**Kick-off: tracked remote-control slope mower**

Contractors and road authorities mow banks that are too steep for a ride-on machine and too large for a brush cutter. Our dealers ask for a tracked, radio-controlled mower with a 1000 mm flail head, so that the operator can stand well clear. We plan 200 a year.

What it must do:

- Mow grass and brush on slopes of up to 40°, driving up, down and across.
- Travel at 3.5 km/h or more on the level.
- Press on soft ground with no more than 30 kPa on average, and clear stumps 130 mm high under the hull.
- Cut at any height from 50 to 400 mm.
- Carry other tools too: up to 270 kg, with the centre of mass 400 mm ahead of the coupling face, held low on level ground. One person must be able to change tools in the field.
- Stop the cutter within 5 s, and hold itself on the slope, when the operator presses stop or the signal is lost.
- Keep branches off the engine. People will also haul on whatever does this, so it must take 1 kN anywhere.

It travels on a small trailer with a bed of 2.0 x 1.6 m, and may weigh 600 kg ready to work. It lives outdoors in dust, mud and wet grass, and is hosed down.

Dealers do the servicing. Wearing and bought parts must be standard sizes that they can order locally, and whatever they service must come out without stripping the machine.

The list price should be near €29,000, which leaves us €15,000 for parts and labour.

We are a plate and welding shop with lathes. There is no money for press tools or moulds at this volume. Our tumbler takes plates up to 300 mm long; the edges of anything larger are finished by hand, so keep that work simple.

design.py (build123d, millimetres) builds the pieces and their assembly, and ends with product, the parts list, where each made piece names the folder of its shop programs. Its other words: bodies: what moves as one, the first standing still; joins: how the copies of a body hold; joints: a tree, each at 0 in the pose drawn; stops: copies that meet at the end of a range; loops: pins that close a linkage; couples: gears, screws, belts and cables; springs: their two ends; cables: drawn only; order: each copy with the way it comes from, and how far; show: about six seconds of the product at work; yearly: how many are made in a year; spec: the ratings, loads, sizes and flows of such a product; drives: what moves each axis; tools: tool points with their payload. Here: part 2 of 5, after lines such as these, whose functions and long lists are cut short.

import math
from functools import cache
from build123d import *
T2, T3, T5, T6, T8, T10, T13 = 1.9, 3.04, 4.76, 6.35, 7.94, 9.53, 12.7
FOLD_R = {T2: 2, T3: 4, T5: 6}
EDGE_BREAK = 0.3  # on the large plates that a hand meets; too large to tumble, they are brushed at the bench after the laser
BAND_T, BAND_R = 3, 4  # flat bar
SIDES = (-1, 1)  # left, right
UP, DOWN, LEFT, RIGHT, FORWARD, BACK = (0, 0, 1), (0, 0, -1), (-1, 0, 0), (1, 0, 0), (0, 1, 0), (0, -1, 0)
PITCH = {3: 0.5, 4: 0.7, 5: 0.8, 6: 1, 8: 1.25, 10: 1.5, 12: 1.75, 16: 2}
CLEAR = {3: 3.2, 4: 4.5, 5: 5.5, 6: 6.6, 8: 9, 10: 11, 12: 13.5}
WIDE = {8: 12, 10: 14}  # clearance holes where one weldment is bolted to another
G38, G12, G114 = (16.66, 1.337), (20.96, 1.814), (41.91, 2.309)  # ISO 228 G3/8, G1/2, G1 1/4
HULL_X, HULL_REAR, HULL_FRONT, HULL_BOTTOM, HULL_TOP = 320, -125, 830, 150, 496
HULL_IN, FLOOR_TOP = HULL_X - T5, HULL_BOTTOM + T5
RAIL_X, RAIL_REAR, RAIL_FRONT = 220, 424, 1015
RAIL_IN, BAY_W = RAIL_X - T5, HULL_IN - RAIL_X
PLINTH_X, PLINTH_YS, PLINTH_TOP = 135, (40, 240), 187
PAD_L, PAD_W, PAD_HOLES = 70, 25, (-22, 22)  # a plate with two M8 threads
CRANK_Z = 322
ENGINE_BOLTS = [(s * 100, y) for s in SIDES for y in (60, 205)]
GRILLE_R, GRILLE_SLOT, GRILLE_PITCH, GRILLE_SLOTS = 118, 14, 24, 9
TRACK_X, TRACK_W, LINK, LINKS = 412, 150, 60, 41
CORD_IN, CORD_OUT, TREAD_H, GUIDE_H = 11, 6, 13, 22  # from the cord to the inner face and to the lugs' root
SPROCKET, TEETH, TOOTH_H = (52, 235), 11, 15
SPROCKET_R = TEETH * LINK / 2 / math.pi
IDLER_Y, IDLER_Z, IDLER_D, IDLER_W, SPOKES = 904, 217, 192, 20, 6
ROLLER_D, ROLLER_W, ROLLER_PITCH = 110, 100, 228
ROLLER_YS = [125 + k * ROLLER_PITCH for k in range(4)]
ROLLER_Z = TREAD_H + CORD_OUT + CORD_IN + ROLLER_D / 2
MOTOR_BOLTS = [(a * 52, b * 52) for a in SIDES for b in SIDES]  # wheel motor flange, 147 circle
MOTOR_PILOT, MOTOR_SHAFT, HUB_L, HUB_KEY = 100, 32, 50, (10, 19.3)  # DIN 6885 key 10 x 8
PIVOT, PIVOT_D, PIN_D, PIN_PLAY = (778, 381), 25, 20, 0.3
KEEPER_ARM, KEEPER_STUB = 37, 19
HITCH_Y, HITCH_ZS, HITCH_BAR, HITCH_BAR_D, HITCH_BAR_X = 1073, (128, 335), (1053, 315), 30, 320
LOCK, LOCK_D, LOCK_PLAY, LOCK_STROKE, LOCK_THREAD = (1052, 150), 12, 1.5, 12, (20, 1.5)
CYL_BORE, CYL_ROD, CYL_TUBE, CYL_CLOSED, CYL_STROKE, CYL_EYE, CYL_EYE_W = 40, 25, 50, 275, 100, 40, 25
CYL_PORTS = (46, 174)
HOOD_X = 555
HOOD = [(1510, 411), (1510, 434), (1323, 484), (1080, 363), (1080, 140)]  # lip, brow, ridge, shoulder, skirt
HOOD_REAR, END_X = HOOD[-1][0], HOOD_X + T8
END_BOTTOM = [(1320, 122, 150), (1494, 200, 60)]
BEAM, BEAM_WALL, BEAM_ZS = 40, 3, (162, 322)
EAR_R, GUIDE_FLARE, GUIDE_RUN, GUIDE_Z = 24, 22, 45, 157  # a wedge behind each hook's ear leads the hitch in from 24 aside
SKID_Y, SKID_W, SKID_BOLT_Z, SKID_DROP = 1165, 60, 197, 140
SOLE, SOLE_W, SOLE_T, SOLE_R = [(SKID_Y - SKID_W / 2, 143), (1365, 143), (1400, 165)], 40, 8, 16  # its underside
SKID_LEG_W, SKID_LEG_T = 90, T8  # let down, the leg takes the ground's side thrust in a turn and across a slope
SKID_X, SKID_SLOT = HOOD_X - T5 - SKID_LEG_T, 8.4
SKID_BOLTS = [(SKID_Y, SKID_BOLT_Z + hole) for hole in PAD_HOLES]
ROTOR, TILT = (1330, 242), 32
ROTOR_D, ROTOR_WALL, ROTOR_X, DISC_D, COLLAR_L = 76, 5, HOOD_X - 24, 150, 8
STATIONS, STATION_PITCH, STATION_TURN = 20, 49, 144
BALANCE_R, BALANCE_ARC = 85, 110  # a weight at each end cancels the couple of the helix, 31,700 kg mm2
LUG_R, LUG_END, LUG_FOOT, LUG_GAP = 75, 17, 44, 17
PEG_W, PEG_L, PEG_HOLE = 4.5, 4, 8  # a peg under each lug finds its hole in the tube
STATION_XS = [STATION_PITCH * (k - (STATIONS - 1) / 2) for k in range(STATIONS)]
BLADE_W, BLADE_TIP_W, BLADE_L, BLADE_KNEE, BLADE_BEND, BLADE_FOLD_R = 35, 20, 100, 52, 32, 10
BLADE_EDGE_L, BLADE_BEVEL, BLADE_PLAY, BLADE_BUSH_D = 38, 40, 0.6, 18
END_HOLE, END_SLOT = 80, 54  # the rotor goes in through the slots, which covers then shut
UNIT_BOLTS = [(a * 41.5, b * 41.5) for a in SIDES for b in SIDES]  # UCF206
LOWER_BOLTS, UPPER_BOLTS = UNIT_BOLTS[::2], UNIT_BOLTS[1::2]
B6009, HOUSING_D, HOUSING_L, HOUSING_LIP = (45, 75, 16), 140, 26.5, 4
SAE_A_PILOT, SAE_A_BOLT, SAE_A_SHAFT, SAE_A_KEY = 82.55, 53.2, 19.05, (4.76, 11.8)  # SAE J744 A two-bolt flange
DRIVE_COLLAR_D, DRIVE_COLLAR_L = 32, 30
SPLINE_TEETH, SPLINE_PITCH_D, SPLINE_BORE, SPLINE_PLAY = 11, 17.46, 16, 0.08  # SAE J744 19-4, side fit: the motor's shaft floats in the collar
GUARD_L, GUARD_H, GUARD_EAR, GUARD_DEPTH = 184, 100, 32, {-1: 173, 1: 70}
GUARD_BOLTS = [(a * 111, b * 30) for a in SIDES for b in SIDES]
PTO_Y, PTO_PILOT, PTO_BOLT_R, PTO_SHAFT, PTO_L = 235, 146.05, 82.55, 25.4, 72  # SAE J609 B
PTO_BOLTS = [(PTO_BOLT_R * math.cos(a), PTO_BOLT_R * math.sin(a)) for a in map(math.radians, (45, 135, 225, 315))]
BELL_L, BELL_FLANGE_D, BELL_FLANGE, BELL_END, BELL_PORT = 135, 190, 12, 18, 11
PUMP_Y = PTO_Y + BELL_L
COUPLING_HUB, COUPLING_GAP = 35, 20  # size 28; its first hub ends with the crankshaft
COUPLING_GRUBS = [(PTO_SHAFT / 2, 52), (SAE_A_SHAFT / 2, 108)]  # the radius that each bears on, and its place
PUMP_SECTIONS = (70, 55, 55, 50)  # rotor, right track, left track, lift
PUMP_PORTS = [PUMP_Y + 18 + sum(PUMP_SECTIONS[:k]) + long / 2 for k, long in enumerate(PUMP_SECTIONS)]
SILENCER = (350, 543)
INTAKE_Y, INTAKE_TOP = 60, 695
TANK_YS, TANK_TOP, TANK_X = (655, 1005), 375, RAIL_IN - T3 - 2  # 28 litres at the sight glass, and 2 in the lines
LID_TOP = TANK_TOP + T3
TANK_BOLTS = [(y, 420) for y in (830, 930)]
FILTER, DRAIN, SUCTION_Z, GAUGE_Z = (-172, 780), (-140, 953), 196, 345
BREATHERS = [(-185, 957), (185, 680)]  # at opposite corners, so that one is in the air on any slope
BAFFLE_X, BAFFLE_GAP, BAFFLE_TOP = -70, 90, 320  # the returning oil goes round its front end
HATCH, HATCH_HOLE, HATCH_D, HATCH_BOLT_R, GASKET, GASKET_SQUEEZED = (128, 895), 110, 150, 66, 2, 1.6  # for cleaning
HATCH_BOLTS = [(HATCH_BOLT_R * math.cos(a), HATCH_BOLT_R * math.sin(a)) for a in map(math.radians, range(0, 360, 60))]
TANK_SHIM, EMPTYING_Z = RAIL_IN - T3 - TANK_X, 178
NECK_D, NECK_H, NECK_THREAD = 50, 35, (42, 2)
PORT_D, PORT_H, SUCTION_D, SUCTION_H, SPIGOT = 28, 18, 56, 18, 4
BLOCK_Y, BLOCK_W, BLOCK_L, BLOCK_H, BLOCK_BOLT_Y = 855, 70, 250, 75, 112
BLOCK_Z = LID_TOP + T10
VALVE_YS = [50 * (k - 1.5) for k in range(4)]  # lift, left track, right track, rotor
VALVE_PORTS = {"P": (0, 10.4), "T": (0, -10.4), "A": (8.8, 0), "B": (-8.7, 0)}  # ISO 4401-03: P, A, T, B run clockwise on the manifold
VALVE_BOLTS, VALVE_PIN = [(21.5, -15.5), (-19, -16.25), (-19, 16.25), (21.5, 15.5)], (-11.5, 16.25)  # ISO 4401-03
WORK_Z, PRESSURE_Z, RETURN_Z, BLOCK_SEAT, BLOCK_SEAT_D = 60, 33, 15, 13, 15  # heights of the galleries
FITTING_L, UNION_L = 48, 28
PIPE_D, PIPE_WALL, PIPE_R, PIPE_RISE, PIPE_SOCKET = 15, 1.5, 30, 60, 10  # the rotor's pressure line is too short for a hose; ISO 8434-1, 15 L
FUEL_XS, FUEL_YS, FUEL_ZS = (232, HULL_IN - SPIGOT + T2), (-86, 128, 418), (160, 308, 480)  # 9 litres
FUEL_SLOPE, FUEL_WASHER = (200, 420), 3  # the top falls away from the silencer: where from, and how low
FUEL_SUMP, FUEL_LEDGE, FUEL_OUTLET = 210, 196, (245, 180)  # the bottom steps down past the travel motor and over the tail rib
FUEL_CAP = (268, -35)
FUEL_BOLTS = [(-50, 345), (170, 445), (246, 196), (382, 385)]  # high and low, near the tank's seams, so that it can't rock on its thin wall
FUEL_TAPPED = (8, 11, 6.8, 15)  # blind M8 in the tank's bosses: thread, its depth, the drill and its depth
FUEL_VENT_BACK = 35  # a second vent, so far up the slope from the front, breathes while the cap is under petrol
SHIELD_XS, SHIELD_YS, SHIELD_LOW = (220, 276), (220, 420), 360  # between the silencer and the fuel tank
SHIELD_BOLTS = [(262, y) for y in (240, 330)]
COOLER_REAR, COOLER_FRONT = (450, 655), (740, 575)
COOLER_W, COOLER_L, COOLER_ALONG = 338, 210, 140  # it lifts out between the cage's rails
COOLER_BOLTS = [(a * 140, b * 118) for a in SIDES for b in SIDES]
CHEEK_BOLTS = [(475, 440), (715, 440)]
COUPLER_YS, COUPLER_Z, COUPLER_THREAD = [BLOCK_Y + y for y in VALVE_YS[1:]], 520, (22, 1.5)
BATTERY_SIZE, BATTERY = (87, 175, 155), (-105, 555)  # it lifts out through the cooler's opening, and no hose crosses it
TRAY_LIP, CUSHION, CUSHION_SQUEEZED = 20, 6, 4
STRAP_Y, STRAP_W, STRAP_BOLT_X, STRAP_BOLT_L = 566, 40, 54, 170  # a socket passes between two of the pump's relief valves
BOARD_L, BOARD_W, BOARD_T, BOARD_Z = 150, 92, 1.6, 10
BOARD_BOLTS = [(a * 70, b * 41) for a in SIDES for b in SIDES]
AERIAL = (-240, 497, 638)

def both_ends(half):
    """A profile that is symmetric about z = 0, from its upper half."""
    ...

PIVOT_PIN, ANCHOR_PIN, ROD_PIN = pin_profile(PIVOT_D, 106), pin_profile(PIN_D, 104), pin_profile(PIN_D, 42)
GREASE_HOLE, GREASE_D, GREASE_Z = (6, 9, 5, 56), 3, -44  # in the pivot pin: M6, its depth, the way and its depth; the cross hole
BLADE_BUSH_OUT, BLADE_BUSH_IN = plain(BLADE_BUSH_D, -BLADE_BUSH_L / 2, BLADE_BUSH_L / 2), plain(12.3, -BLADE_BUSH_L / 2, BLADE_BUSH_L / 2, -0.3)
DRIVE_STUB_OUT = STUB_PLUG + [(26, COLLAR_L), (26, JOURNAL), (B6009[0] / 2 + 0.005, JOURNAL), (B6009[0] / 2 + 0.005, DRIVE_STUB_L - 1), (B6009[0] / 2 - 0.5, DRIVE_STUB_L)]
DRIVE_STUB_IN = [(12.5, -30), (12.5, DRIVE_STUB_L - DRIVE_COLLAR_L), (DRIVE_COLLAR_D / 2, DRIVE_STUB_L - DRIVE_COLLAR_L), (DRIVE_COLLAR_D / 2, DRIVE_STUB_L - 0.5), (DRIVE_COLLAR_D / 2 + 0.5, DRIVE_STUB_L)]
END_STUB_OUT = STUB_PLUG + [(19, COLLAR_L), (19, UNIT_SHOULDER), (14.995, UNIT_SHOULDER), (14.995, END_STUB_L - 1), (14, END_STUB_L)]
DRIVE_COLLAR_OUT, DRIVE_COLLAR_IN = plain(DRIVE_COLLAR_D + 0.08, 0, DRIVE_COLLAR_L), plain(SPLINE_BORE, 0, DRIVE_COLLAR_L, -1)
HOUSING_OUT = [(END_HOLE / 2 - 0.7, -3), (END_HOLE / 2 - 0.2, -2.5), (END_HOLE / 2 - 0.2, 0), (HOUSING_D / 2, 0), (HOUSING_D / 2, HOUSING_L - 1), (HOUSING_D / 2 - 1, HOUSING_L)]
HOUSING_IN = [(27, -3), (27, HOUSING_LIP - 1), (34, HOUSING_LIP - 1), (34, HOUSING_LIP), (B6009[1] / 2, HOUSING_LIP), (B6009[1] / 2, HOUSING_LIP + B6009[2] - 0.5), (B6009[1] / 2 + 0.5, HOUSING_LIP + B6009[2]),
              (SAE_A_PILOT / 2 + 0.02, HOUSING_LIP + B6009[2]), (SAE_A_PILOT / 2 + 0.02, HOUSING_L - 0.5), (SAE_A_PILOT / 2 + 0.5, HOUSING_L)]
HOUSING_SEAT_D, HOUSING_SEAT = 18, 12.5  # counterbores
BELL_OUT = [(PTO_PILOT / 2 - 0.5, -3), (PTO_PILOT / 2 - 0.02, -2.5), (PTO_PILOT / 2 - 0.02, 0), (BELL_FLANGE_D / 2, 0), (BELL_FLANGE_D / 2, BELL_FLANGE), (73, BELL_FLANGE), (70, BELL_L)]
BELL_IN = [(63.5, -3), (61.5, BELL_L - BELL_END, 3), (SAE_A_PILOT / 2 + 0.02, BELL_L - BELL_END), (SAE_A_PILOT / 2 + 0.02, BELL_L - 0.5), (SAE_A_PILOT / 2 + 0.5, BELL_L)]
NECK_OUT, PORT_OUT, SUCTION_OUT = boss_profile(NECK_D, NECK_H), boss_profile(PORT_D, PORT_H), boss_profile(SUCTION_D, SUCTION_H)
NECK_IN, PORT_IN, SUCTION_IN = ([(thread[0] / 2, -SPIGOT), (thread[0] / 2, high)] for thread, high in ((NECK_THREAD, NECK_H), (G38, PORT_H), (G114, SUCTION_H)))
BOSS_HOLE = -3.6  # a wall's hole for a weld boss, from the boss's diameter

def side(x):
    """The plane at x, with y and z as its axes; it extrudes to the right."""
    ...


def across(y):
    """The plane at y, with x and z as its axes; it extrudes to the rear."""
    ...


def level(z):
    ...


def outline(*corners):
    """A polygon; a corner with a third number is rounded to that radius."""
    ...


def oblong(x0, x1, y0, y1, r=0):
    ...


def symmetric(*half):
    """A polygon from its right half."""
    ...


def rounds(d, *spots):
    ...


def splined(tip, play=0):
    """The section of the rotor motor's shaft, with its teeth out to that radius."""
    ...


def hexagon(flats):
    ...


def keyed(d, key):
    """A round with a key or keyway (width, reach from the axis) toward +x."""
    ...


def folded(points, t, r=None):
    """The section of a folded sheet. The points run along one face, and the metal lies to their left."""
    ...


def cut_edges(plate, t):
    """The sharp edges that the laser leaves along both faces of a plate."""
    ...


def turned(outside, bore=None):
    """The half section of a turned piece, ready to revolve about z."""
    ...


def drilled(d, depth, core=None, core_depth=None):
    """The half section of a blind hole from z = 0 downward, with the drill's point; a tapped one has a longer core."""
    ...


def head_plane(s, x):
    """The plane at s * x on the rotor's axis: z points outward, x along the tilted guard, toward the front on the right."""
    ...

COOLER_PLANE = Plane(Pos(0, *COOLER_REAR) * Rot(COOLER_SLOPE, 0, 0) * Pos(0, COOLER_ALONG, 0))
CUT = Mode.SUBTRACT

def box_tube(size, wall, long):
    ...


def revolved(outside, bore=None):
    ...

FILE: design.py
def make_hitch_bar():
    with BuildPart() as bar:
        extrude(rounds(HITCH_BAR_D), HITCH_BAR_X, both=True)
    return bar.part


@cache
def make_keeper():
    with BuildPart() as keeper:
        with BuildSketch():
            with BuildLine():
                big, small = 18, 12
                lean = math.asin((big - small) / KEEPER_ARM)
                a, b = (big * math.sin(lean), big * math.cos(lean)), (KEEPER_ARM + small * math.sin(lean), small * math.cos(lean))
                ThreePointArc(a, (-big, 0), (a[0], -a[1]))
                Line((a[0], -a[1]), (b[0], -b[1]))
                ThreePointArc((b[0], -b[1]), (KEEPER_ARM + small, 0), b)
                Line(b, a)
            make_face()
        extrude(amount=T6)
        extrude(rounds(KEEPER_STUB + 0.3), T6, mode=CUT)
        extrude(rounds(CLEAR[8], (KEEPER_ARM, 0)), T6, mode=CUT)
    return keeper.part


@cache
def make_pivot_pin():
    top = PIVOT_PIN[-1][1]
    with BuildPart() as pin:
        revolve(turned(PIVOT_PIN), Axis.Z)
        revolve(level(top) * drilled(*GREASE_HOLE), Axis.Z, mode=CUT)  # M6 for the nipple, and the grease way
        extrude(side(0) * rounds(GREASE_D, (0, GREASE_Z)), PIVOT_D, mode=CUT)
    return pin.part


@cache
def make_anchor_pin():
    return revolved(ANCHOR_PIN)


@cache
def make_rod_pin():
    return revolved(ROD_PIN)


# Flail head

def make_hood(brushed=True):
    with BuildPart() as hood:
        extrude(side(0) * folded(HOOD, T3), HOOD_X, both=True)
        if brushed:
            chamfer(cut_edges(hood, T3), EDGE_BREAK)
    return hood.part


def end_outline():
    return side(0) * outline(*[(y, z, FOLD_R[T3] + T3) for y, z in HOOD[1:]], *END_BOTTOM, HOOD[0])


@cache
def make_end_plate(brushed=True):
    face = head_plane(1, 0)
    with BuildPart() as plate:
        extrude(end_outline(), T8)
        extrude(face * rounds(END_HOLE), T8, mode=CUT)
        extrude(face * oblong(-END_SLOT / 2, END_SLOT / 2, -200, 0), T8, mode=CUT)
        if brushed:
            chamfer(cut_edges(plate, T8), EDGE_BREAK)
        extrude(face * rounds(CLEAR[10], *UNIT_BOLTS), T8, mode=CUT)
        extrude(face * rounds(8, *GUARD_BOLTS), T8, mode=CUT)  # M8
        extrude(side(0) * rounds(CLEAR[8], *SKID_BOLTS), T8, mode=CUT)
    return plate.part


@cache
def make_slot_cover():
    """Shuts an end plate's slot from inside, and carries the nuts of the bearing's two lower bolts."""
    face = head_plane(1, 0)
    with BuildPart() as cover:
        extrude(face * oblong(-56, 56, -200, -20, 6), T3)
        extrude(end_outline(), T3, mode=Mode.INTERSECT)
        extrude(face * rounds(60), T3, mode=CUT)
        extrude(face * rounds(CLEAR[10], *LOWER_BOLTS), T3, mode=CUT)
    return cover.part


@cache
def make_head_beam():
    return box_tube(BEAM, BEAM_WALL, 2 * HOOD_X)


@cache
def make_hook():
    """Hangs on the hitch bar, and the hood's skirt bears on the hitch plate; the plunger in its lower ear keeps it from lifting."""
    (y, z), r = HITCH_BAR, HITCH_BAR_D / 2 + 0.2
    with BuildPart() as hook:
        extrude(side(0) * outline((HOOD_REAR, LOCK[1] - EAR_R), (HOOD_REAR, z + 35), (y - 33, z + 35, 25), (y - 33, z - 4, 4), (y - r - 2, z - 4), (y - r, z), (y + r, z), (y + r, z - 50, 30),
                                  (LOCK[0] - EAR_R, LOCK[1] + EAR_R, 30), (LOCK[0] - EAR_R, LOCK[1] - EAR_R, 20)), T13)
        extrude(side(0) * rounds(2 * r, HITCH_BAR), T13, mode=CUT)
        extrude(side(0) * rounds(LOCK_THREAD[0], LOCK), T13, mode=CUT)
    return hook.part


@cache
def make_hook_guide():
    """Its origin is on the inner rear edge of the hook's ear."""
    with BuildPart() as guide:
        extrude(outline((0, 0), (GUIDE_FLARE + 2, -GUIDE_RUN - 4, 3), (GUIDE_FLARE + 14, 6 - GUIDE_RUN, 3), (T13 + 10, 6, 2), (T13, 6), (T13, 0)), T13 / 2, both=True)
    return guide.part


@cache
def make_skid():
    with BuildPart() as sole:
        extrude(side(0) * folded(SOLE, SOLE_T, SOLE_R), SOLE_W / 2, both=True)
    return sole.part


@cache
def make_skid_leg():
    """The ends of its slot stop on the two bolts, which clamp it at any height between."""
    (rear, under), (toe, _) = SOLE[:2]
    foot, front, low, high = under + SOLE_T, rear + SKID_LEG_W, SKID_BOLTS[0][1], SKID_BOLTS[1][1] + SKID_DROP
    with BuildPart() as leg:
        extrude(side(0) * outline((rear, foot), (toe - 10, foot), (toe - 10, foot + 8, 4), (1295, foot + 19, 60), (front, 235, 40), (front, high + 20, 15), (rear, high + 20, 15)), SKID_LEG_T)
        with BuildSketch(side(0)):
            with Locations((SKID_Y, (low + high) / 2)):
                SlotOverall(high - low + 8, SKID_SLOT, rotation=90)
        extrude(amount=SKID_LEG_T, mode=CUT)
    return leg.part


@cache
def make_skid_shim():
    """Holds the leg off the slot cover."""
    with BuildPart() as shim:
        extrude(side(0) * oblong(SKID_Y - SKID_W / 2, SKID_Y + SKID_W / 2, SKID_BOLT_Z - 42, SKID_BOLT_Z + 42, 6), T5)
        extrude(side(0) * rounds(CLEAR[8], *SKID_BOLTS), T5, mode=CUT)
    return shim.part


def hat(half, height, foot, wide, holes, d):
    with BuildPart() as band:
        extrude(across(0) * folded([(half + foot, BAND_T), (half, BAND_T), (half, height), (-half, height), (-half, BAND_T), (-half - foot, BAND_T)], BAND_T, BAND_R), wide / 2, both=True)
        extrude(rounds(d, *holes), BAND_T, mode=CUT)
    return band.part


GUARD_HATS = {s: (GUARD_L / 2, GUARD_DEPTH[s], GUARD_EAR, GUARD_H, GUARD_BOLTS, CLEAR[8]) for s in SIDES}


def make_motor_guard():
    return hat(*GUARD_HATS[-1])


def make_bearing_guard():
    return hat(*GUARD_HATS[1])


PEG_HOLES = [Plane(Rot(0, 0, STATION_TURN * k - TILT) * side(ROTOR_D / 2).location * Pos(0, x + s * (LUG_GAP + T6) / 2)) for k, x in enumerate(STATION_XS) for s in SIDES]


def make_rotor_tube():
    with BuildPart() as tube:
        with BuildSketch():
            Circle(ROTOR_D / 2)
            Circle(ROTOR_D / 2 - ROTOR_WALL, mode=CUT)
        extrude(amount=ROTOR_X, both=True)
        with BuildSketch(*PEG_HOLES):
            Circle(PEG_HOLE / 2)
        extrude(amount=-ROTOR_WALL - 1, mode=CUT)
    return tube.part


def make_drive_stub():
    return revolved(DRIVE_STUB_OUT, DRIVE_STUB_IN)


def make_end_stub():
    return revolved(END_STUB_OUT)


COLLAR_SPLINE = splined(SAE_A_SHAFT / 2 + 0.25, SPLINE_PLAY)


def make_drive_collar():
    with BuildPart() as collar:
        revolve(turned(DRIVE_COLLAR_OUT, DRIVE_COLLAR_IN), Axis.Z)
        extrude(outline(*COLLAR_SPLINE), DRIVE_COLLAR_L, mode=CUT)
    return collar.part


@cache
def make_wrap_disc():
    with BuildPart() as disc:
        extrude(rounds(DISC_D), T5)
        extrude(rounds(ROTOR_D + 0.3), T5, mode=CUT)
    return disc.part


@cache
def make_balance_weight():
    """A sector about the rotor's axis, toward x; its rim is dressed on the balancing machine."""
    reach = 2 * BALANCE_R * math.cos(math.radians(BALANCE_ARC / 2)), 2 * BALANCE_R * math.sin(math.radians(BALANCE_ARC / 2))
    with BuildPart() as weight:
        with BuildSketch():
            Circle(BALANCE_R)
            Circle(ROTOR_D / 2, mode=CUT)
            Polygon((0, 0), (reach[0], -reach[1]), reach, align=None, mode=Mode.INTERSECT)
        extrude(amount=T13)
    return weight.part


@cache
def make_lug():
    """Its origin is the rotor's axis."""
    with BuildPart() as lug:
        extrude(outline((20, -LUG_FOOT / 2), (LUG_R + LUG_END, 1 - LUG_END, LUG_END - 1), (LUG_R + LUG_END, LUG_END - 1, LUG_END - 1), (20, LUG_FOOT / 2)), T6 / 2, both=True)
        extrude(rounds(ROTOR_D), T6, both=True, mode=CUT)
        extrude(oblong(ROTOR_D / 2 - PEG_L, ROTOR_D / 2 + 1, -PEG_W / 2, PEG_W / 2), T6 / 2, both=True)
        extrude(rounds(12.3, (LUG_R, 0)), T6, both=True, mode=CUT)
    return lug.part


# A blade's origin is its pivot. Its tip lies in a plane of its own, whose x runs out along the leg to the tip (0)
BLADE_LEG = (BLADE_L - BLADE_KNEE) / math.cos(math.radians(BLADE_BEND))
BLADE_TIP = {0: (BLADE_L, 0), BLADE_BEND: (BLADE_L, BLADE_LEG * math.sin(math.radians(BLADE_BEND)))}
BLADE_EDGE = [(2, BLADE_TIP_W / 2 - (BLADE_W - BLADE_TIP_W) / BLADE_EDGE_L), (-2 * BLADE_EDGE_L, BLADE_W - BLADE_TIP_W / 2)]


def tip_plane(bend):
    return Plane(Pos(BLADE_TIP[bend][0], 0, BLADE_TIP[bend][1]) * Rot(0, -bend, 0))


def blade(bend, ground=True):
    heel, tip = -BLADE_W / 2, tip_plane(bend)
    (x0, y0), (x1, y1) = BLADE_EDGE
    with BuildPart() as knife:
        if bend:
            extrude(across(0) * folded([(heel, 0), (BLADE_KNEE, 0), BLADE_TIP[bend]], T5, BLADE_FOLD_R), BLADE_W / 2, both=True)
        else:
            extrude(oblong(heel, BLADE_L, heel, -heel), T5)
        extrude(oblong(heel, 2 * BLADE_L, heel, -heel, BLADE_W / 2 - 0.5), BLADE_L, mode=Mode.INTERSECT)
        extrude(rounds(BLADE_BUSH_D + BLADE_PLAY), T5, mode=CUT)
        for s in SIDES:  # the tip tapers, and both edges are bevelled so that a blunt blade can be turned round
            extrude(tip * outline((x0, s * y0), (x1, s * y1), (x0, s * y1)), T5 + 1, both=True, mode=CUT)
            if ground:
                run, wide = Vector(x1 - x0, s * (y1 - y0), 0), T5 / math.tan(math.radians(BLADE_BEVEL))
                edge = Plane(tip.location * Plane((x0, s * y0, 0), x_dir=(0, 0, 1), z_dir=run).location)
                extrude(edge * outline((T5, 0), (-T5, -s * 2 * wide), (-T5, 0)), run.length, mode=CUT)
    return knife.part


@cache
def make_bent_blade():
    return blade(BLADE_BEND)


@cache
def make_straight_blade():
    return blade(0)


@cache
def make_blade_bush():
    return revolved(BLADE_BUSH_OUT, BLADE_BUSH_IN)


SAE_A_BOLTS = [(0, s * SAE_A_BOLT) for s in SIDES]


def make_bearing_housing():
    with BuildPart() as housing:
        revolve(turned(HOUSING_OUT, HOUSING_IN), Axis.Z)
        with Locations(level(HOUSING_L)):
            with Locations(*UNIT_BOLTS):
                CounterBoreHole(CLEAR[10] / 2, HOUSING_SEAT_D / 2, HOUSING_SEAT)
        extrude(rounds(10, *SAE_A_BOLTS), HOUSING_L, mode=CUT)  # M10
    return housing.part


# Hydraulics, tanks and cooler

def make_bell_housing():
    with BuildPart() as bell:
        revolve(turned(BELL_OUT, BELL_IN), Axis.Z)
        extrude(rounds(CLEAR[10], *PTO_BOLTS), BELL_FLANGE, mode=CUT)
        extrude(across(0) * rounds(BELL_PORT, (0, COUPLING_GRUBS[1][1])), -BELL_FLANGE_D / 2, mode=CUT)  # a key reaches the coupling's grub screw
        extrude(level(BELL_L - BELL_END) * rounds(10, *SAE_A_BOLTS), BELL_END, mode=CUT)  # M10
    return bell.part


def make_tank_shell():
    rear, front = TANK_YS
    with BuildPart() as shell:
        extrude(side(0) * folded([(rear, TANK_TOP), (rear, FLOOR_TOP), (front, FLOOR_TOP), (front, TANK_TOP)], T2), TANK_X, both=True)
        extrude(across(rear + T2) * rounds(SUCTION_D + BOSS_HOLE, (0, SUCTION_Z)), T2, mode=CUT)
        extrude(across(front) * rounds(PORT_D + BOSS_HOLE, (0, GAUGE_Z), (0, EMPTYING_Z)), T2, mode=CUT)
    return shell.part


def make_tank_lid():
    with BuildPart() as lid:
        extrude(oblong(-TANK_X, TANK_X, *TANK_YS), T3)
        extrude(rounds(NECK_D + BOSS_HOLE, FILTER), T3, mode=CUT)
        extrude(rounds(PORT_D + BOSS_HOLE, DRAIN, *BREATHERS), T3, mode=CUT)
        extrude(rounds(HATCH_HOLE, HATCH), T3, mode=CUT)
    return lid.part


def make_baffle():
    """The notch at its foot lets both sides drain."""
    rear, front, foot = TANK_YS[0] + T2, TANK_YS[1] - BAFFLE_GAP, FLOOR_TOP + T2
    with BuildPart() as baffle:
        extrude(side(0) * outline((rear + 15, foot), (front, foot), (front, BAFFLE_TOP, 20), (rear, BAFFLE_TOP), (rear, foot + 15)), T2)
    return baffle.part


def hatch_disc(t, bolt_hole, ring=True):
    with BuildPart() as disc:
        extrude(rounds(HATCH_D), t)
        extrude(rounds(bolt_hole, *HATCH_BOLTS), t, mode=CUT)
        if ring:
            extrude(rounds(HATCH_HOLE), t, mode=CUT)
    return disc.part


def make_hatch_ring():
    return hatch_disc(T10, 6)  # M6; the lid closes the holes from below


def make_hatch_gasket():
    return hatch_disc(GASKET, CLEAR[6])


def make_hatch_cover():
    return hatch_disc(T5, CLEAR[6], ring=False)


@cache
def make_tank_end(brushed=True):
    rear, front, top, ear = TANK_YS[0] - 3, TANK_YS[1] + 3, LID_TOP + 4, TANK_BOLTS[0][1] + 18
    with BuildPart() as end:
        extrude(side(0) * outline((rear, FLOOR_TOP), (front, FLOOR_TOP), (front, top, 3), (TANK_BOLTS[1][0] + 28, top, 5), (TANK_BOLTS[1][0] + 20, ear, 10), (TANK_BOLTS[0][0] - 20, ear, 10), (TANK_BOLTS[0][0] - 28, top, 5), (rear, top, 3)), T3)
        extrude(side(0) * rounds(WIDE[8], *TANK_BOLTS), T3, mode=CUT)
        if brushed:
            chamfer(cut_edges(end, T3), EDGE_BREAK)
    return end.part


@cache
def make_filler_neck():
    return revolved(NECK_OUT, NECK_IN)


@cache
def make_port_boss():
    return revolved(PORT_OUT, PORT_IN)


def make_suction_boss():
    return revolved(SUCTION_OUT, SUCTION_IN)


FUEL_MID, FUEL_W = sum(FUEL_XS) / 2, FUEL_XS[1] - FUEL_XS[0] - 2 * T2
FUEL_FALL = math.degrees(math.atan2(FUEL_ZS[2] - FUEL_SLOPE[1], FUEL_YS[2] - FUEL_SLOPE[0]))
FUEL_VENT = Pos(FUEL_MID, FUEL_YS[2], FUEL_SLOPE[1]) * Rot(-FUEL_FALL, 0, 0) * Pos(0, -FUEL_VENT_BACK, 0)


def fuel_tank_side(*bosses):
    (rear, step, front), (low, mid, top) = FUEL_YS, FUEL_ZS
    with BuildPart() as wall:
        extrude(side(0) * outline((rear - 2, mid - 2, 4), (step - 2, mid - 2, 2), (step - 2, FUEL_LEDGE - 2, 4), (FUEL_SUMP - 2, FUEL_LEDGE - 2, 2), (FUEL_SUMP - 2, low - 2, 4),
                                  (front + 2, low - 2, 4), (front + 2, FUEL_SLOPE[1] + 2, 4), (FUEL_SLOPE[0], top + 2, 4), (rear - 2, top + 2, 4)), T2)
        extrude(side(0) * rounds(PORT_D + BOSS_HOLE, *bosses), T2, mode=CUT)
    return wall.part


def make_fuel_tank_outer():
    return fuel_tank_side(*FUEL_BOLTS)


def make_fuel_tank_inner():
    return fuel_tank_side(FUEL_OUTLET)


@cache
def make_fuel_tank_boss():
    """Welded in from inside before the tank is closed; its spigot bears on the hull's side."""
    with BuildPart() as boss:
        revolve(turned(PORT_OUT), Axis.Z)
        revolve(Plane((0, 0, -SPIGOT), z_dir=DOWN) * drilled(*FUEL_TAPPED), Axis.Z, mode=CUT)
    return boss.part


def make_fuel_tank_top():
    (rear, step, front), (low, mid, top) = FUEL_YS, FUEL_ZS
    with BuildPart() as band:
        extrude(side(FUEL_MID) * folded([(front, low + T2), (front, FUEL_SLOPE[1]), (FUEL_SLOPE[0], top), (rear, top)], T2), FUEL_W / 2, both=True)
        extrude(level(top - T2) * rounds(NECK_D + BOSS_HOLE, FUEL_CAP), T2, mode=CUT)
        extrude(Plane(FUEL_VENT) * rounds(PORT_D + BOSS_HOLE), -T2, mode=CUT)
    return band.part


def make_fuel_tank_bottom():
    (rear, step, front), (low, mid, top) = FUEL_YS, FUEL_ZS
    with BuildPart() as band:
        extrude(side(FUEL_MID) * folded([(rear, top - T2), (rear, mid), (step, mid), (step, FUEL_LEDGE), (FUEL_SUMP, FUEL_LEDGE), (FUEL_SUMP, low), (front, low)], T2), FUEL_W / 2, both=True)
    return band.part


def make_heat_shield():
    """Hangs from the right rim, with 10 of air between it and the tank."""
    (wall, edge), (rear, front), top = SHIELD_XS, SHIELD_YS, HULL_TOP - T5
    with BuildPart() as shield:
        extrude(across(front) * folded([(edge, top), (wall, top), (wall, SHIELD_LOW)], T2), front - rear)
        extrude(level(top - T2) * rounds(CLEAR[6], *SHIELD_BOLTS), T2, mode=CUT)
    return shield.part


# The manifold's holes: mouth, direction, diameter, depth, and for a tapped one its pitch, core and core's depth
BLOCK_BOLTS = [(x, s * BLOCK_BOLT_Y) for s in SIDES for x in PAD_HOLES]
SIDE_PORTS = [(port, (s * BLOCK_W / 2, y + VALVE_PORTS[port][1], z), (-s, 0, 0)) for y in VALVE_YS for port, s, z in (("B", -1, WORK_Z), ("A", 1, WORK_Z), ("P", 1, PRESSURE_Z))]
VALVE_WAYS = [((x, y + dy, BLOCK_H), DOWN, 7, BLOCK_H + 1 - {"P": PRESSURE_Z, "T": RETURN_Z}.get(port, WORK_Z)) for y in VALVE_YS for port, (x, dy) in VALVE_PORTS.items()]
CROSS_WAYS = [(at, way, 8, BLOCK_W / 2 - abs(VALVE_PORTS[port][0]) + 1) for port, at, way in SIDE_PORTS]

RETURN_WAYS = [((0, s * BLOCK_L / 2, RETURN_Z), (0, -s, 0), 16, BLOCK_L / 2 + 3) for s in SIDES]
PIN_HOLES = [((VALVE_PIN[0], y + VALVE_PIN[1], BLOCK_H), DOWN, 4, 5) for y in VALVE_YS]
VALVE_TAPS = [((x, y + dy, BLOCK_H), DOWN, 5, 11, PITCH[5], 4.2, 14) for y in VALVE_YS for x, dy in VALVE_BOLTS]
SIDE_TAPS = [(at, way, G38[0], 12, G38[1], 15.5, 15) for port, at, way in SIDE_PORTS]
RETURN_TAPS = [(at, way, G12[0], 14, G12[1], 19, 18) for at, way, d, depth in RETURN_WAYS]


def make_manifold():
    with BuildPart() as block:
        extrude(oblong(-BLOCK_W / 2, BLOCK_W / 2, -BLOCK_L / 2, BLOCK_L / 2), BLOCK_H)
        with Locations(level(BLOCK_H)):
            with Locations(*BLOCK_BOLTS):
                CounterBoreHole(CLEAR[8] / 2, BLOCK_SEAT_D / 2, BLOCK_SEAT)
        for at, way, d, depth, *tap in VALVE_WAYS + CROSS_WAYS + RETURN_WAYS + PIN_HOLES + VALVE_TAPS + SIDE_TAPS + RETURN_TAPS:
            revolve(Plane(at, z_dir=-Vector(way)) * drilled(d, depth, *tap[1:]), Axis(at, way), mode=CUT)
    return block.part


COUPLER_X, COUPLER_IN = -RAIL_X - T10, 42
PIPE_KNEE, PIPE_BACK = -104, COUPLER_YS[-1] - COUPLER_YS[1]  # it rises and steps back from the rotor's valve to the middle coupler
PIPE_PATH = [(PIPE_SOCKET - BLOCK_W / 2 - UNION_L, 0, BLOCK_Z + WORK_Z), (PIPE_KNEE, 0, BLOCK_Z + WORK_Z),
             (PIPE_KNEE - math.hypot(PIPE_BACK, COUPLER_Z - BLOCK_Z - WORK_Z) / math.tan(math.radians(PIPE_RISE)), -PIPE_BACK, COUPLER_Z), (COUPLER_X + COUPLER_IN - PIPE_SOCKET, -PIPE_BACK, COUPLER_Z)]


def make_pressure_pipe():
    with BuildPart() as pipe:
        with BuildLine() as line:
            FilletPolyline(*PIPE_PATH, radius=PIPE_R)
        with BuildSketch(Plane(PIPE_PATH[0], z_dir=LEFT)):
            Circle(PIPE_D / 2)
            Circle(PIPE_D / 2 - PIPE_WALL, mode=CUT)
        sweep(path=line.wire())
    return pipe.part


def make_cooler_cover(brushed=True):
    (rear, high), (front, low) = COOLER_REAR, COOLER_FRONT
    with BuildPart() as cover:
        extrude(side(0) * folded([(front, low - 50), (front, low), (rear, high), (rear, high - 125)], T2), RAIL_IN - T3, both=True)
        extrude(COOLER_PLANE * oblong(-COOLER_W / 2 - 1, COOLER_W / 2 + 1, -COOLER_L / 2 - 1, COOLER_L / 2 + 1, 5), -T2, mode=CUT)
        extrude(COOLER_PLANE * rounds(CLEAR[6], *COOLER_BOLTS), -T2, mode=CUT)
        if brushed:
            chamfer(cut_edges(cover, T2), EDGE_BREAK)
    return cover.part


@cache
def make_cooler_cheek(brushed=True):
    (rear, high), (front, low), foot = COOLER_REAR, COOLER_FRONT, CHEEK_BOLTS[0][1] - 20
    with BuildPart() as cheek:
        extrude(side(0) * outline((rear, high - 95, 8), (rear - 24, high - 150, 8), (rear - 24, foot, 5), (rear + 50, foot, 5), (rear + 50, high - 120, 8), (front - 50, low - 95, 8), (front - 50, foot, 5), (front, foot, 5), (front, low, 4), (rear, high, 4)), T3)
        extrude(side(0) * rounds(WIDE[8], *CHEEK_BOLTS), T3, mode=CUT)
        if brushed:
            chamfer(cut_edges(cheek, T3), EDGE_BREAK)
    return cheek.part


def make_aerial_tab():
    with BuildPart() as tab:
        extrude(outline((-RAIL_IN - AERIAL[0], -15), (-RAIL_IN - AERIAL[0], 15), (-14, 15, 10), (-14, -15, 10)), -T3)
        extrude(rounds(12.4), -T3, mode=CUT)
    return tab.part


# Electrics

def make_battery_tray():
    """A lip on each side; the corners are open, and drain it."""
    with BuildPart() as tray:
        for face, (inside, wide) in ((across(0), BATTERY_SIZE[:2]), (side(0), BATTERY_SIZE[1::-1])):
            half = inside / 2 + 0.5 + T2
            extrude(face * folded([(-half, TRAY_LIP), (-half, 0), (half, 0), (half, TRAY_LIP)], T2), wide / 2 - 6, both=True)
    return tray.part


def make_battery_strap():
    with BuildPart() as strap:
        extrude(oblong(-STRAP_BOLT_X - 9, STRAP_BOLT_X + 9, -STRAP_W / 2, STRAP_W / 2, 5), T5)
        extrude(rounds(CLEAR[6], *[(s * STRAP_BOLT_X, 0) for s in SIDES]), T5, mode=CUT)
    return strap.part


def make_driver_board():
    with BuildPart() as board:
        extrude(oblong(-BOARD_L / 2, BOARD_L / 2, -BOARD_W / 2, BOARD_W / 2), BOARD_T)
        extrude(rounds(CLEAR[3], *BOARD_BOLTS), BOARD_T, mode=CUT)
    return board.part


# Bought: the rubber track

LOOP_WHEELS = [(*SPROCKET, SPROCKET_R), (IDLER_Y, IDLER_Z, IDLER_D / 2 + CORD_IN), (ROLLER_YS[-1], ROLLER_Z, ROLLER_D / 2 + CORD_IN), (ROLLER_YS[0], ROLLER_Z, ROLLER_D / 2 + CORD_IN)]
LOOP_NORMALS = [math.atan2(b[1] - a[1], b[0] - a[0]) + math.acos((a[2] - b[2]) / math.dist(a[:2], b[:2])) for a, b in zip(LOOP_WHEELS, LOOP_WHEELS[1:] + LOOP_WHEELS[:1])]
LOOP_WRAPS = [(LOOP_NORMALS[k - 1] - LOOP_NORMALS[k]) % math.tau for k in range(4)]


def on_wheel(k, angle, out=0):
    y, z, r = LOOP_WHEELS[k % 4]
    return y + (r + out) * math.cos(angle), z + (r + out) * math.sin(angle)


LOOP_RUNS = [math.dist(on_wheel(k, LOOP_NORMALS[k]), on_wheel(k + 1, LOOP_NORMALS[k])) for k in range(4)]
LOOP_L = sum(LOOP_RUNS) + sum(wrap * wheel[2] for wrap, wheel in zip(LOOP_WRAPS, LOOP_WHEELS))


def on_track(link):
    """The place on the cord so many links from where the track runs onto the sprocket; its z points outward."""
    s = link * LOOP_L / LINKS
    for k, (wheel, wrap, run) in enumerate(zip(LOOP_WHEELS, LOOP_WRAPS, LOOP_RUNS)):
        angle = LOOP_NORMALS[k - 1] - min(s / wheel[2], wrap)
        s -= wrap * wheel[2]
        if s < run:
            return Location((0, *on_wheel(k, angle)), (math.degrees(angle) - 90, 0, 0)) * Pos(0, max(s, 0), 0)
        s -= run


def track_loop(out):
    with BuildSketch() as loop:
        with BuildLine():
            for k, normal in enumerate(LOOP_NORMALS):
                ThreePointArc(*[on_wheel(k, normal + part * LOOP_WRAPS[k], out) for part in (1, 0.5, 0)])
                Line(on_wheel(k, normal, out), on_wheel(k + 1, normal, out))
        make_face()
    return side(0) * loop.sketch


def tread_block():
    def step(w, lean):
        return outline((-31, -w - 6), (-15, -w - 6), (-6, 5 - w), (6, 5 - w), (15, -w - 6), (31, -w - 6), (31, w - 8), (15 + lean, w - 8), (6 + lean, w + 4), (-6 - lean, w + 4), (-15 - lean, w - 8), (-31, w - 8))
    with BuildPart() as block:
        loft([level(CORD_OUT - 5) * step(20, 3), level(CORD_OUT + TREAD_H + 1) * step(13, 1)], ruled=True)
    return block.part


def guide_tooth():
    with BuildPart() as tooth:
        loft([level(1 - CORD_IN) * oblong(-6, 6, -14, 14), level(-CORD_IN - GUIDE_H) * oblong(-3, 3, -6, 6)], ruled=True)
    return tooth.part


@cache
def make_track():
    block, tooth = tread_block(), guide_tooth()
    with BuildPart() as track:
        extrude(track_loop(CORD_OUT), TRACK_W / 2, both=True)
        with Locations(*[on_track(k + 0.5 + s / 4) * Pos(s * 43, 0, 0) for k in range(LINKS) for s in SIDES]):
            add(block)
        extrude(track_loop(CORD_OUT + TREAD_H), TRACK_W, both=True, mode=Mode.INTERSECT)
        extrude(track_loop(-CORD_IN), TRACK_W, both=True, mode=CUT)
        with Locations(*[on_track(k + 0.5) * Pos(s * 18, 0, 0) for k in range(LINKS) for s in SIDES]):
            add(tooth)
        with Locations(*[on_track(k) for k in range(LINKS)]):
            Box(18, 27, 2 * CORD_IN + 8, mode=CUT)  # sprocket holes
    return track.part


# Bought: the engine, 740 cm3 V-twin

ENGINE_AXIS = Plane((0, 0, CRANK_Z), x_dir=(0, 0, 1), z_dir=FORWARD)
CASE_YS, SHROUD_REAR, CLEANER_Z, CLEANER_TOP = (15, PTO_Y - 10), -90, 510, 622
BANKS = [Plane((0, y, CRANK_Z), x_dir=(1, 0, -s), z_dir=(s, 0, 1)) for s, y in ((-1, 84), (1, 104))]  # z runs up each cylinder
STARTER, ENGINE_PLUG, DIPSTICK = (-158, 300), (-150, 205, 372), (204, 188, 415)
FUEL_PUMP = (160, 185, 275)  # low on the crankcase, away from the exhaust


@cache
def make_engine_block():
    with BuildPart() as block:
        extrude(across(CASE_YS[1]) * symmetric((122, PLINTH_TOP), (122, PLINTH_TOP + 28), (146, 310, 50), (100, 425, 30)), CASE_YS[1] - CASE_YS[0])
        extrude(ENGINE_AXIS.offset(CASE_YS[1]) * rounds(BELL_FLANGE_D), PTO_Y - CASE_YS[1])
        extrude(level(420) * oblong(-45, 45, 30, 150, 15), CLEANER_Z - 420)  # carburettor and intake
        for bank in BANKS:
            extrude(bank.offset(90) * oblong(-46, 46, -50, 50, 25), 120)
            for z in range(140, 205, 12):  # cooling fins
                extrude(bank.offset(z) * oblong(-60, 60, -64, 64, 16), 4)
            extrude(bank.offset(208) * oblong(-58, 58, -62, 62, 18), 28)
            loft([bank.offset(236) * oblong(-50, 50, -56, 56, 18), bank.offset(258) * oblong(-45, 45, -51, 51, 18), bank.offset(266) * oblong(-35, 35, -41, 41, 14)], ruled=True)  # rocker cover
            extrude(bank.offset(236) * rounds(11, *[(a * 49, b * 53) for a in SIDES for b in SIDES]), 8)
            extrude(Plane(bank.from_local_coords((0, 60, 220)), z_dir=FORWARD) * rounds(44), 188 - bank.origin.Y - 60)  # exhaust flange
        extrude(across(190) * rounds(62, STARTER), 150)
        extrude(across(205) * rounds(10, (STARTER[0] - 8, STARTER[1] + 8)), 16)  # starter terminal
        extrude(across(ENGINE_PLUG[1]) * oblong(ENGINE_PLUG[0] - 14, -110, ENGINE_PLUG[2] - 10, ENGINE_PLUG[2] + 10, 3), 30)  # loom socket
        extrude(side(130) * rounds(68, (90, 320)), 62)  # oil filter
        extrude(side(120) * rounds(44, FUEL_PUMP[1:]), FUEL_PUMP[0] - 108)
        extrude(side(100) * rounds(18, (DIPSTICK[1], 370)), DIPSTICK[0] - 91)  # dipstick tube
        extrude(level(370) * rounds(16, DIPSTICK[:2]), DIPSTICK[2] - 370)
        extrude(ENGINE_AXIS * rounds(36), PTO_Y, mode=CUT)
        extrude(ENGINE_AXIS.offset(60) * rounds(120), 120, mode=CUT)  # crank chamber
        extrude(ENGINE_AXIS.offset(PTO_Y) * rounds(PTO_PILOT + 0.05), -4, mode=CUT)
        extrude(ENGINE_AXIS.offset(PTO_Y) * rounds(10, *PTO_BOLTS), -24, mode=CUT)
        extrude(level(PLINTH_TOP) * rounds(10, *ENGINE_BOLTS), 25, mode=CUT)
    return block.part


def make_crankshaft():
    """With its flywheel fan; along z."""
    with BuildPart() as crank:
        revolve(turned([(GRILLE_R - 14, SHROUD_REAR + 10), (GRILLE_R - 14, -20), (17.95, -20), (17.95, 60.1), (58, 60.1), (58, 179.9), (17.95, 179.9),
                        (17.95, PTO_Y), (PTO_SHAFT / 2, PTO_Y)]), Axis.Z)
        extrude(level(PTO_Y) * keyed(PTO_SHAFT, (6.35, 15.5)), PTO_L)
    return crank.part


def fan_guard():
    """The engine's fixed guard, with meshes that no finger passes; along z."""
    with BuildPart() as guard:
        revolve(turned([(GRILLE_R - 6, SHROUD_REAR + 1), (GRILLE_R - 6, -97), (80, -105), (28, -108), (0, -108)], [(GRILLE_R - 10, SHROUD_REAR + 1), (GRILLE_R - 10, -94), (80, -101), (0, -104)]), Axis.Z)
        with BuildSketch(level(-108)):
            for r, count in ((40, 20), (58, 30), (76, 40), (94, 50)):
                with PolarLocations(r, count):
                    Rectangle(15, 8)
        extrude(amount=16, mode=CUT)
    return guard.part


@cache
def make_shroud():
    def wall(y, wing, top):
        return across(y) * symmetric((148, CRANK_Z - 148, 130), (148, 335), (wing, 425, 15), (wing - 8, top - 32, 12), (120, top))
    with BuildPart() as shroud:
        loft([wall(SHROUD_REAR, 168, 478), wall(-52, 196, CLEANER_Z - 4), wall(CASE_YS[0], 198, CLEANER_Z)], ruled=True)
        extrude(ENGINE_AXIS.offset(SHROUD_REAR) * rounds(2 * GRILLE_R - 20), 80, mode=CUT)
        add(ENGINE_AXIS.location * fan_guard())
        extrude(level(470) * oblong(-122, 122, -80, CASE_YS[0], 30), CLEANER_Z - 470)  # seat of the air cleaner
        extrude(ENGINE_AXIS * rounds(40), 20, both=True, mode=CUT)
        extrude(level(486) * outline((-165, -30), (-172, -42), (-228, -70), (-236, -56)), 5)  # throttle lever with its eye
        extrude(level(486) * rounds(26, (-232, -66)), 30)
        extrude(level(486) * rounds(15, (-232, -66)), 30, mode=CUT)
        for s in SIDES:  # spark plug leads
            with BuildLine() as lead:
                FilletPolyline((s * 186, 4, 455), (s * 196, 4, 510), (s * 150, 4, 535), (s * 134, 4, 535), radius=20)
            sweep(Plane(lead.wire() @ 0, z_dir=lead.wire() % 0) * rounds(8), lead.wire())
    return shroud.part


def make_regulator():
    """The alternator's finned rectifier, on the shroud's left wing."""
    with BuildPart() as regulator:
        extrude(side(-190) * oblong(-40, 12, 392, 445, 4), -18)
        with BuildSketch(side(-208)):
            with Locations((-14, 418.5)):
                with GridLocations(11, 0, 5, 1):
                    Rectangle(4, 49)
        extrude(amount=-14)
        add(make_shroud(), mode=CUT)
    return regulator.part


CLEANER_FACE = Plane((0, -100, CLEANER_Z + 8), x_dir=RIGHT, z_dir=(0, -68, 80))  # the sloping face of the lid


def make_air_cleaner():
    def plan(z, rear, corner, half, front):
        return level(z) * symmetric((45, rear), (half - 14, corner), (half, corner + 45), (half, front, 45))
    with BuildPart() as cleaner:
        loft([plan(CLEANER_Z, -100, -66, 128, 165), plan(CLEANER_Z + 8, -100, -66, 128, 165), plan(CLEANER_Z + 76, -20, -6, 124, 155), plan(CLEANER_TOP, 14, 20, 112, 138)], ruled=True)
        extrude(CLEANER_FACE.offset(-12) * symmetric((34, 50, 6), (44, 122), (66, 150, 6)), 18)  # raised middle panel
        with BuildSketch(CLEANER_FACE.offset(6)):  # louvres
            with Locations((0, 85)):
                with GridLocations(0, 10, 1, 5):
                    Rectangle(66, 5)
        extrude(amount=-5, mode=CUT)
        for s in SIDES:  # the lid's two knobs, each in its recess
            knob = CLEANER_FACE.location * Pos(s * 76, 79, -14)
            extrude(knob * rounds(29), 20, mode=CUT)
            extrude(knob * rounds(23), 7)
            extrude(knob * oblong(-10, 10, -3, 3), 13)
        with Locations((0, INTAKE_Y, 0)):  # cyclone intake cap
            add(revolved([(46, CLEANER_TOP - 12), (42, 648), (66, 662), (70, 672), (70, INTAKE_TOP - 5), (65, INTAKE_TOP)]))
        add(make_engine_block(), mode=CUT)
    return cleaner.part


def make_silencer():
    y, z = SILENCER
    with BuildPart() as silencer:
        with BuildSketch(side(0)):
            with Locations(SILENCER):
                Ellipse(84, 71)
        extrude(amount=200, both=True)
        with BuildSketch(side(-208), side(198)):  # rolled seams of the end caps
            with Locations(SILENCER):
                Ellipse(87, 74)
        extrude(amount=10)
        with BuildSketch(side(0)):  # heat shield
            with Locations(SILENCER):
                Ellipse(88, 75)
            with Locations((y, z + 45)):
                Rectangle(200, 100, mode=Mode.INTERSECT)
        extrude(amount=188, both=True)
        with BuildSketch(side(0)):  # and its lower half
            with Locations(SILENCER):
                Ellipse(86, 73)
        extrude(amount=188, both=True)
        for x in (-176, 176):  # the shield's rivets
            for turn in (40, 140):
                rivet = (x, y + 86 * math.cos(math.radians(turn)), z + 73 * math.sin(math.radians(turn)))
                extrude(Plane(rivet, z_dir=(0, rivet[1] - y, 1.4 * (rivet[2] - z))) * rounds(11), 5)
        extrude(side(-208) * rounds(56, (y, z)), -8)
        extrude(side(-208) * rounds(36, (y, z)), -40)  # tail pipe
        extrude(side(-200) * rounds(31, (y, z)), -48, mode=CUT)
        for bank in BANKS:
            x, _, high = bank.from_local_coords((0, 0, 220))
            with BuildLine() as pipe:
                FilletPolyline((x, 188, high), (x, 240, high), (x, y - 20, z - 5), radius=50)
            sweep(across(188) * rounds(34, (x, high)), pipe.wire())
    return silencer.part


def make_oil_cap():
    with BuildPart() as cap:
        extrude(rounds(34), 9)
        extrude(level(9) * oblong(-17, 17, -4, 4, 3), 11)
    return cap.part


def make_dipstick():
    with BuildPart() as stick:
        extrude(rounds(20), 14)
        extrude(across(0) * rounds(34, (0, 28)), 4, both=True)
        extrude(across(0) * rounds(20, (0, 28)), 4, both=True, mode=CUT)
    return stick.part


# Bought: pump, motors, cylinders and valves

def hose_end(d, long):
    """A swivel nut and crimped ferrule along z, for a hose of that diameter."""
    with BuildPart() as end:
        extrude(hexagon(d + 4), 14)
        extrude(level(14) * rounds(d + 3), long - 14)
    return end.part


def sae_a_flange(body):
    """Two-bolt flange below z = 0 and its pilot above."""
    with BuildPart() as flange:
        extrude(symmetric((14, -SAE_A_BOLT - 16, 12), (body / 2 + 6, -20, 20), (body / 2 + 6, 20, 20), (14, SAE_A_BOLT + 16, 12)), -14)
        extrude(rounds(SAE_A_PILOT), HOUSING_L - HOUSING_LIP - B6009[2])
        extrude(level(HOUSING_L - HOUSING_LIP - B6009[2]) * rounds(66), -2, mode=CUT)
        extrude(rounds(CLEAR[10], *SAE_A_BOLTS), -14, mode=CUT)
    return flange.part


def gear_shaft(end):
    """Shaft and driving gear of the pump or of the rotor motor, with the section of its end."""
    with BuildPart() as shaft:
        revolve(turned([(17, -50), (17, -25), (SAE_A_SHAFT / 2, -25), (SAE_A_SHAFT / 2, 7)]), Axis.Z)
        extrude(level(7) * end, 29)
    return shaft.part


def make_pump_shaft():
    return gear_shaft(keyed(SAE_A_SHAFT, (SAE_A_KEY[0] - 0.02, SAE_A_KEY[1] - 0.2)))


def make_rotor_motor_shaft():
    return gear_shaft(outline(*splined(SAE_A_SHAFT / 2 - 0.1)))


def gear_shaft_room():
    return turned([(17.1, -50.1), (17.1, -24.9), (SAE_A_SHAFT / 2 + 0.05, -24.9), (SAE_A_SHAFT / 2 + 0.05, 8)])


PUMP_OUTLET, PUMP_INLET = (50, 78), (462, 224)  # the outlets' ends, to the right of the axis and above it; the inlet's y and z


def make_pump():
    """Its shaft points along z to the engine; x is up."""
    with BuildPart() as pump:
        add(sae_a_flange(84))
        z = -14
        for long in (4, *PUMP_SECTIONS, 12):
            extrude(level(z) * oblong(-48, 48, -40, 40, 14), 3 - long)
            extrude(level(z) * oblong(-46, 46, -38, 38, 14), -long)
            z -= long
        for y in PUMP_PORTS:
            extrude(side(40) * rounds(22, (0, PUMP_Y - y)), PUMP_OUTLET[1] - 28)
            with Locations(Plane((PUMP_OUTLET[1], -6, PUMP_Y - y), z_dir=BACK)):
                add(hose_end(16, PUMP_OUTLET[0] - 6))
            extrude(Plane((28, 34, PUMP_Y - y), z_dir=FORWARD) * hexagon(22), 24)  # relief valve
        extrude(side(-40) * rounds(46, (0, PUMP_Y - PUMP_PORTS[0])), PUMP_INLET[1] - CRANK_Z + 17)  # common inlet
        extrude(level(PUMP_Y - PUMP_PORTS[0]) * rounds(42, (PUMP_INLET[1] - CRANK_Z, 0)), PUMP_PORTS[0] - PUMP_INLET[0])
        revolve(gear_shaft_room(), Axis.Z, mode=CUT)
    return pump.part


def make_coupling():
    half, gap = COUPLING_HUB + COUPLING_GAP / 2, COUPLING_GAP / 2
    middle = level(PTO_L + gap)
    with BuildPart() as coupling:
        revolve(middle * turned(both_ends([(31, 3), (32.5, 3), (32.5, gap + 7), (27, gap + 7), (27, half - 1), (26, half)])), Axis.Z)
        extrude(middle * rounds(30), gap, both=True, mode=CUT)  # the spider's bore
        extrude(middle * keyed(PTO_SHAFT + 0.02, (6.37, 15.7)), -half, mode=CUT)
        extrude(middle * keyed(SAE_A_SHAFT + 0.02, SAE_A_KEY), half, mode=CUT)
        extrude(across(0) * rounds(8, *[(0, z) for r, z in COUPLING_GRUBS]), -30, mode=CUT)
    return coupling.part


# In the motor's own frame: the corners of the pressure and return elbows, each with the way that its hose leaves; the drain's end
ROTOR_ELBOWS = [((62, 158, -75), Vector(-0.8, 0.6, 0)), ((-62, 112, -85), Vector(0.8, 0.4, 0.45).normalized())]
ROTOR_DRAIN, ELBOW_R, ELBOW_L = (-26, 82, -36), 18, 58
TOOL_HOSES = (18, 14, 18)  # from the hood's shoulder up: pressure, case drain, return


def make_rotor_motor():
    with BuildPart() as motor:
        add(sae_a_flange(84))
        extrude(level(-14) * oblong(-42, 42, -42, 42, 16), -88)
        extrude(level(-102) * rounds(15, *[(a * 28, b * 28) for a in SIDES for b in SIDES]), -8)
        extrude(level(-55) * oblong(-77, 77, -20, 20, 3), -45)  # brake valve, across both ports
        extrude(across(-20) * Pos(60, -78) * hexagon(22), 22)
        for (x, y, z), way in ROTOR_ELBOWS:
            corner = Vector(x, y, z)
            with BuildLine() as elbow:
                FilletPolyline((x, 20, z), corner, corner + way * ELBOW_L, radius=ELBOW_R)
            sweep(across(20) * rounds(13, (x, z)), elbow.wire())
            extrude(across(y - 32) * Pos(x, z) * hexagon(22), 16)  # swivel nut
            extrude(Plane(corner + way * ELBOW_L, z_dir=way) * rounds(TOOL_HOSES[0] + 3), -34)  # ferrule
        extrude(across(ROTOR_DRAIN[1] - 40) * rounds(12, ROTOR_DRAIN[::2]), 10)
        with Locations(Plane(Vector(ROTOR_DRAIN) - (0, 40, 0), z_dir=FORWARD)):
            add(hose_end(TOOL_HOSES[1], 40))
        revolve(gear_shaft_room(), Axis.Z, mode=CUT)
    return motor.part


SHAFT_SHOULDER = TRACK_X - HUB_L / 2 - HULL_IN
MOTOR_PORTS = [(105, s * 16, -103) for s in SIDES]


@cache
def make_travel_motor():
    """Its flange lies under z = 0 and its nose points out along z; x is forward."""
    with BuildPart() as motor:
        revolve(turned([(42, -125), (46, -121), (46, -84), (44, -84), (44, -62), (48, -62), (48, 0), (MOTOR_PILOT / 2, 0), (MOTOR_PILOT / 2, 10), (45, 14), (42, 60), (34, 64), (34, 70)]), Axis.Z)
        extrude(oblong(-66, 66, -66, 66, 14), -16)
        extrude(level(-84) * oblong(30, 70, -32, 32, 3), -38)  # counterbalance and brake release valve
        for x, y, z in MOTOR_PORTS:
            with Locations(Plane((70, y, z), z_dir=RIGHT)):
                add(hose_end(16, x - 70))
        extrude(rounds(12, *MOTOR_BOLTS), -16, mode=CUT)
        revolve(turned([(20.05, -70), (20.05, 4.9), (30.1, 4.9), (30.1, 55.1), (20.05, 55.1), (20.05, 70)]), Axis.Z, mode=CUT)
    return motor.part


@cache
def make_travel_shaft():
    with BuildPart() as shaft:
        revolve(turned([(20, -69), (20, 5), (30, 5), (30, 55), (20, 55), (20, SHAFT_SHOULDER)]), Axis.Z)
        extrude(level(SHAFT_SHOULDER) * keyed(MOTOR_SHAFT, (HUB_KEY[0] - 0.02, HUB_KEY[1] - 0.3)), HUB_L - 2)
        extrude(level(SHAFT_SHOULDER + HUB_L - 2) * rounds(12), -28, mode=CUT)
    return shaft.part


CYL_PORT_Z = 55


def cylinder_eye(x, way):
    with BuildPart() as eye:
        extrude(across(0) * rounds(CYL_EYE, (x, 0)), CYL_EYE_W / 2, both=True)
        extrude(across(0) * oblong(x, x + way * 25, -15, 15), CYL_EYE_W / 2, both=True)
        extrude(across(0) * rounds(PIN_D + 0.2, (x, 0)), CYL_EYE_W / 2, both=True, mode=CUT)
    return eye.part


@cache
def make_cylinder_barrel():
    """Along x from its rear pin."""
    with BuildPart() as barrel:
        extrude(side(24) * rounds(CYL_TUBE), CYL_CLOSED - 60)
        for x in CYL_PORTS:
            extrude(rounds(21, (x, 0)), 30)
            with Locations((x, 0, 30)):
                add(hose_end(12, CYL_PORT_Z - 30))
        extrude(side(42) * rounds(CYL_BORE), CYL_STROKE + 32, mode=CUT)
        extrude(side(42) * rounds(CYL_ROD + 0.1), CYL_CLOSED, mode=CUT)
        add(cylinder_eye(0, 1))
    return barrel.part


@cache
def make_cylinder_rod():
    with BuildPart() as rod:
        extrude(side(42) * rounds(CYL_BORE - 0.1), 32)
        extrude(side(42) * rounds(CYL_ROD), CYL_CLOSED - 62)
        add(cylinder_eye(CYL_CLOSED, -1))
    return rod.part


COIL_X, COIL_PLUG_Z, VALVE_GRIP = 62, 68, 22


@cache
def make_valve():
    """ISO 4401-03 directional valve with two coils, its spool along x."""
    with BuildPart() as valve:
        extrude(oblong(-34, 34, -23, 23, 2), 48)
        extrude(side(0) * rounds(44, (0, 25)), 92, both=True)
        extrude(side(0) * rounds(28, (0, 25)), 104, both=True)
        for s in SIDES:
            extrude(level(42) * oblong(s * COIL_X - 14, s * COIL_X + 14, -14, 14, 3), COIL_PLUG_Z - 42)
        extrude(rounds(CLEAR[5], *VALVE_BOLTS), 48, mode=CUT)
        extrude(level(VALVE_GRIP) * rounds(9.5, *VALVE_BOLTS), 30, mode=CUT)
        extrude(rounds(7, *VALVE_PORTS.values()), 25, mode=CUT)
        extrude(rounds(3, VALVE_PIN), -3)
        extrude(side(0) * rounds(12, (0, 25)), 28, both=True, mode=CUT)
    return valve.part


def fitting(thread, hose, long, bore, branch=0):
    """A screw-in adaptor with the hose's end on it; its thread lies under z = 0."""
    with BuildPart() as adaptor:
        extrude(rounds(thread[0]), -10)
        extrude(hexagon(math.ceil(thread[0]) + 5), 8)
        with Locations((0, 0, 8)):
            add(hose_end(hose, long - 8))
        if branch:
            extrude(side(0) * rounds(hose + 3, (0, 32)), branch)
            extrude(side(0) * rounds(bore, (0, 32)), branch, mode=CUT)
        extrude(level(-10) * rounds(bore), long + 10, mode=CUT)
    return adaptor.part


TEE_BRANCH, STRAINER_THREAD, STRAINER_L = 30, 18, 245


@cache
def make_fitting():
    return fitting(G38, 16, FITTING_L, 9)


@cache
def make_tee():
    return fitting(G38, 12, FITTING_L, 6, TEE_BRANCH)


def make_pipe_union():
    with BuildPart() as union:
        add(fitting(G38, PIPE_D + 5, UNION_L, 10))
        extrude(level(UNION_L) * rounds(PIPE_D), -PIPE_SOCKET, mode=CUT)
    return union.part


def make_return_fitting():
    return fitting(G12, 22, FITTING_L, 14)


def make_strainer():
    """Its mesh is on the last 100 of a stand pipe, in the middle of the tank, which is as deep on any slope."""
    with BuildPart() as strainer:
        add(fitting(G114, 42, FITTING_L, 32))
        extrude(level(-10) * rounds(G114[0]), -STRAINER_THREAD + 10)
        extrude(level(-10) * rounds(38), 10 - STRAINER_L)
        extrude(level(-10) * rounds(32), 14 - STRAINER_L, mode=CUT)
    return strainer.part


def plug(thread, flats):
    with BuildPart() as screw:
        extrude(rounds(thread[0]), -10)
        extrude(rounds(flats + 4), 2)
        extrude(level(2) * hexagon(flats), 6)
    return screw.part


def make_gallery_plug():
    return plug(G12, 22)


def make_drain_plug():
    return plug(G38, 19)


def make_sight_glass():
    return plug(G38, 20)


@cache
def make_breather():
    with BuildPart() as breather:
        add(plug(G38, 19))
        revolve(turned([(8, 8), (8, 14), (16, 14), (16, 31), (13, 34)]), Axis.Z)
    return breather.part


VENT_TAIL = (0, -22, 18)


def make_fuel_vent():
    with BuildPart() as vent:
        add(plug(G38, 19))
        extrude(level(8) * rounds(16), 16)
        extrude(across(0) * rounds(5, VENT_TAIL[::2]), -VENT_TAIL[1])
    return vent.part


FILTER_INLET, FILTER_H, FILTER_THREAD = (-68, 68), 88, (62, 2)  # the inlet from the filter's foot: y, z
ELEMENT_D, ELEMENT_L = 56, 84  # it lies in the head, so that it comes out under the cage's crossbar
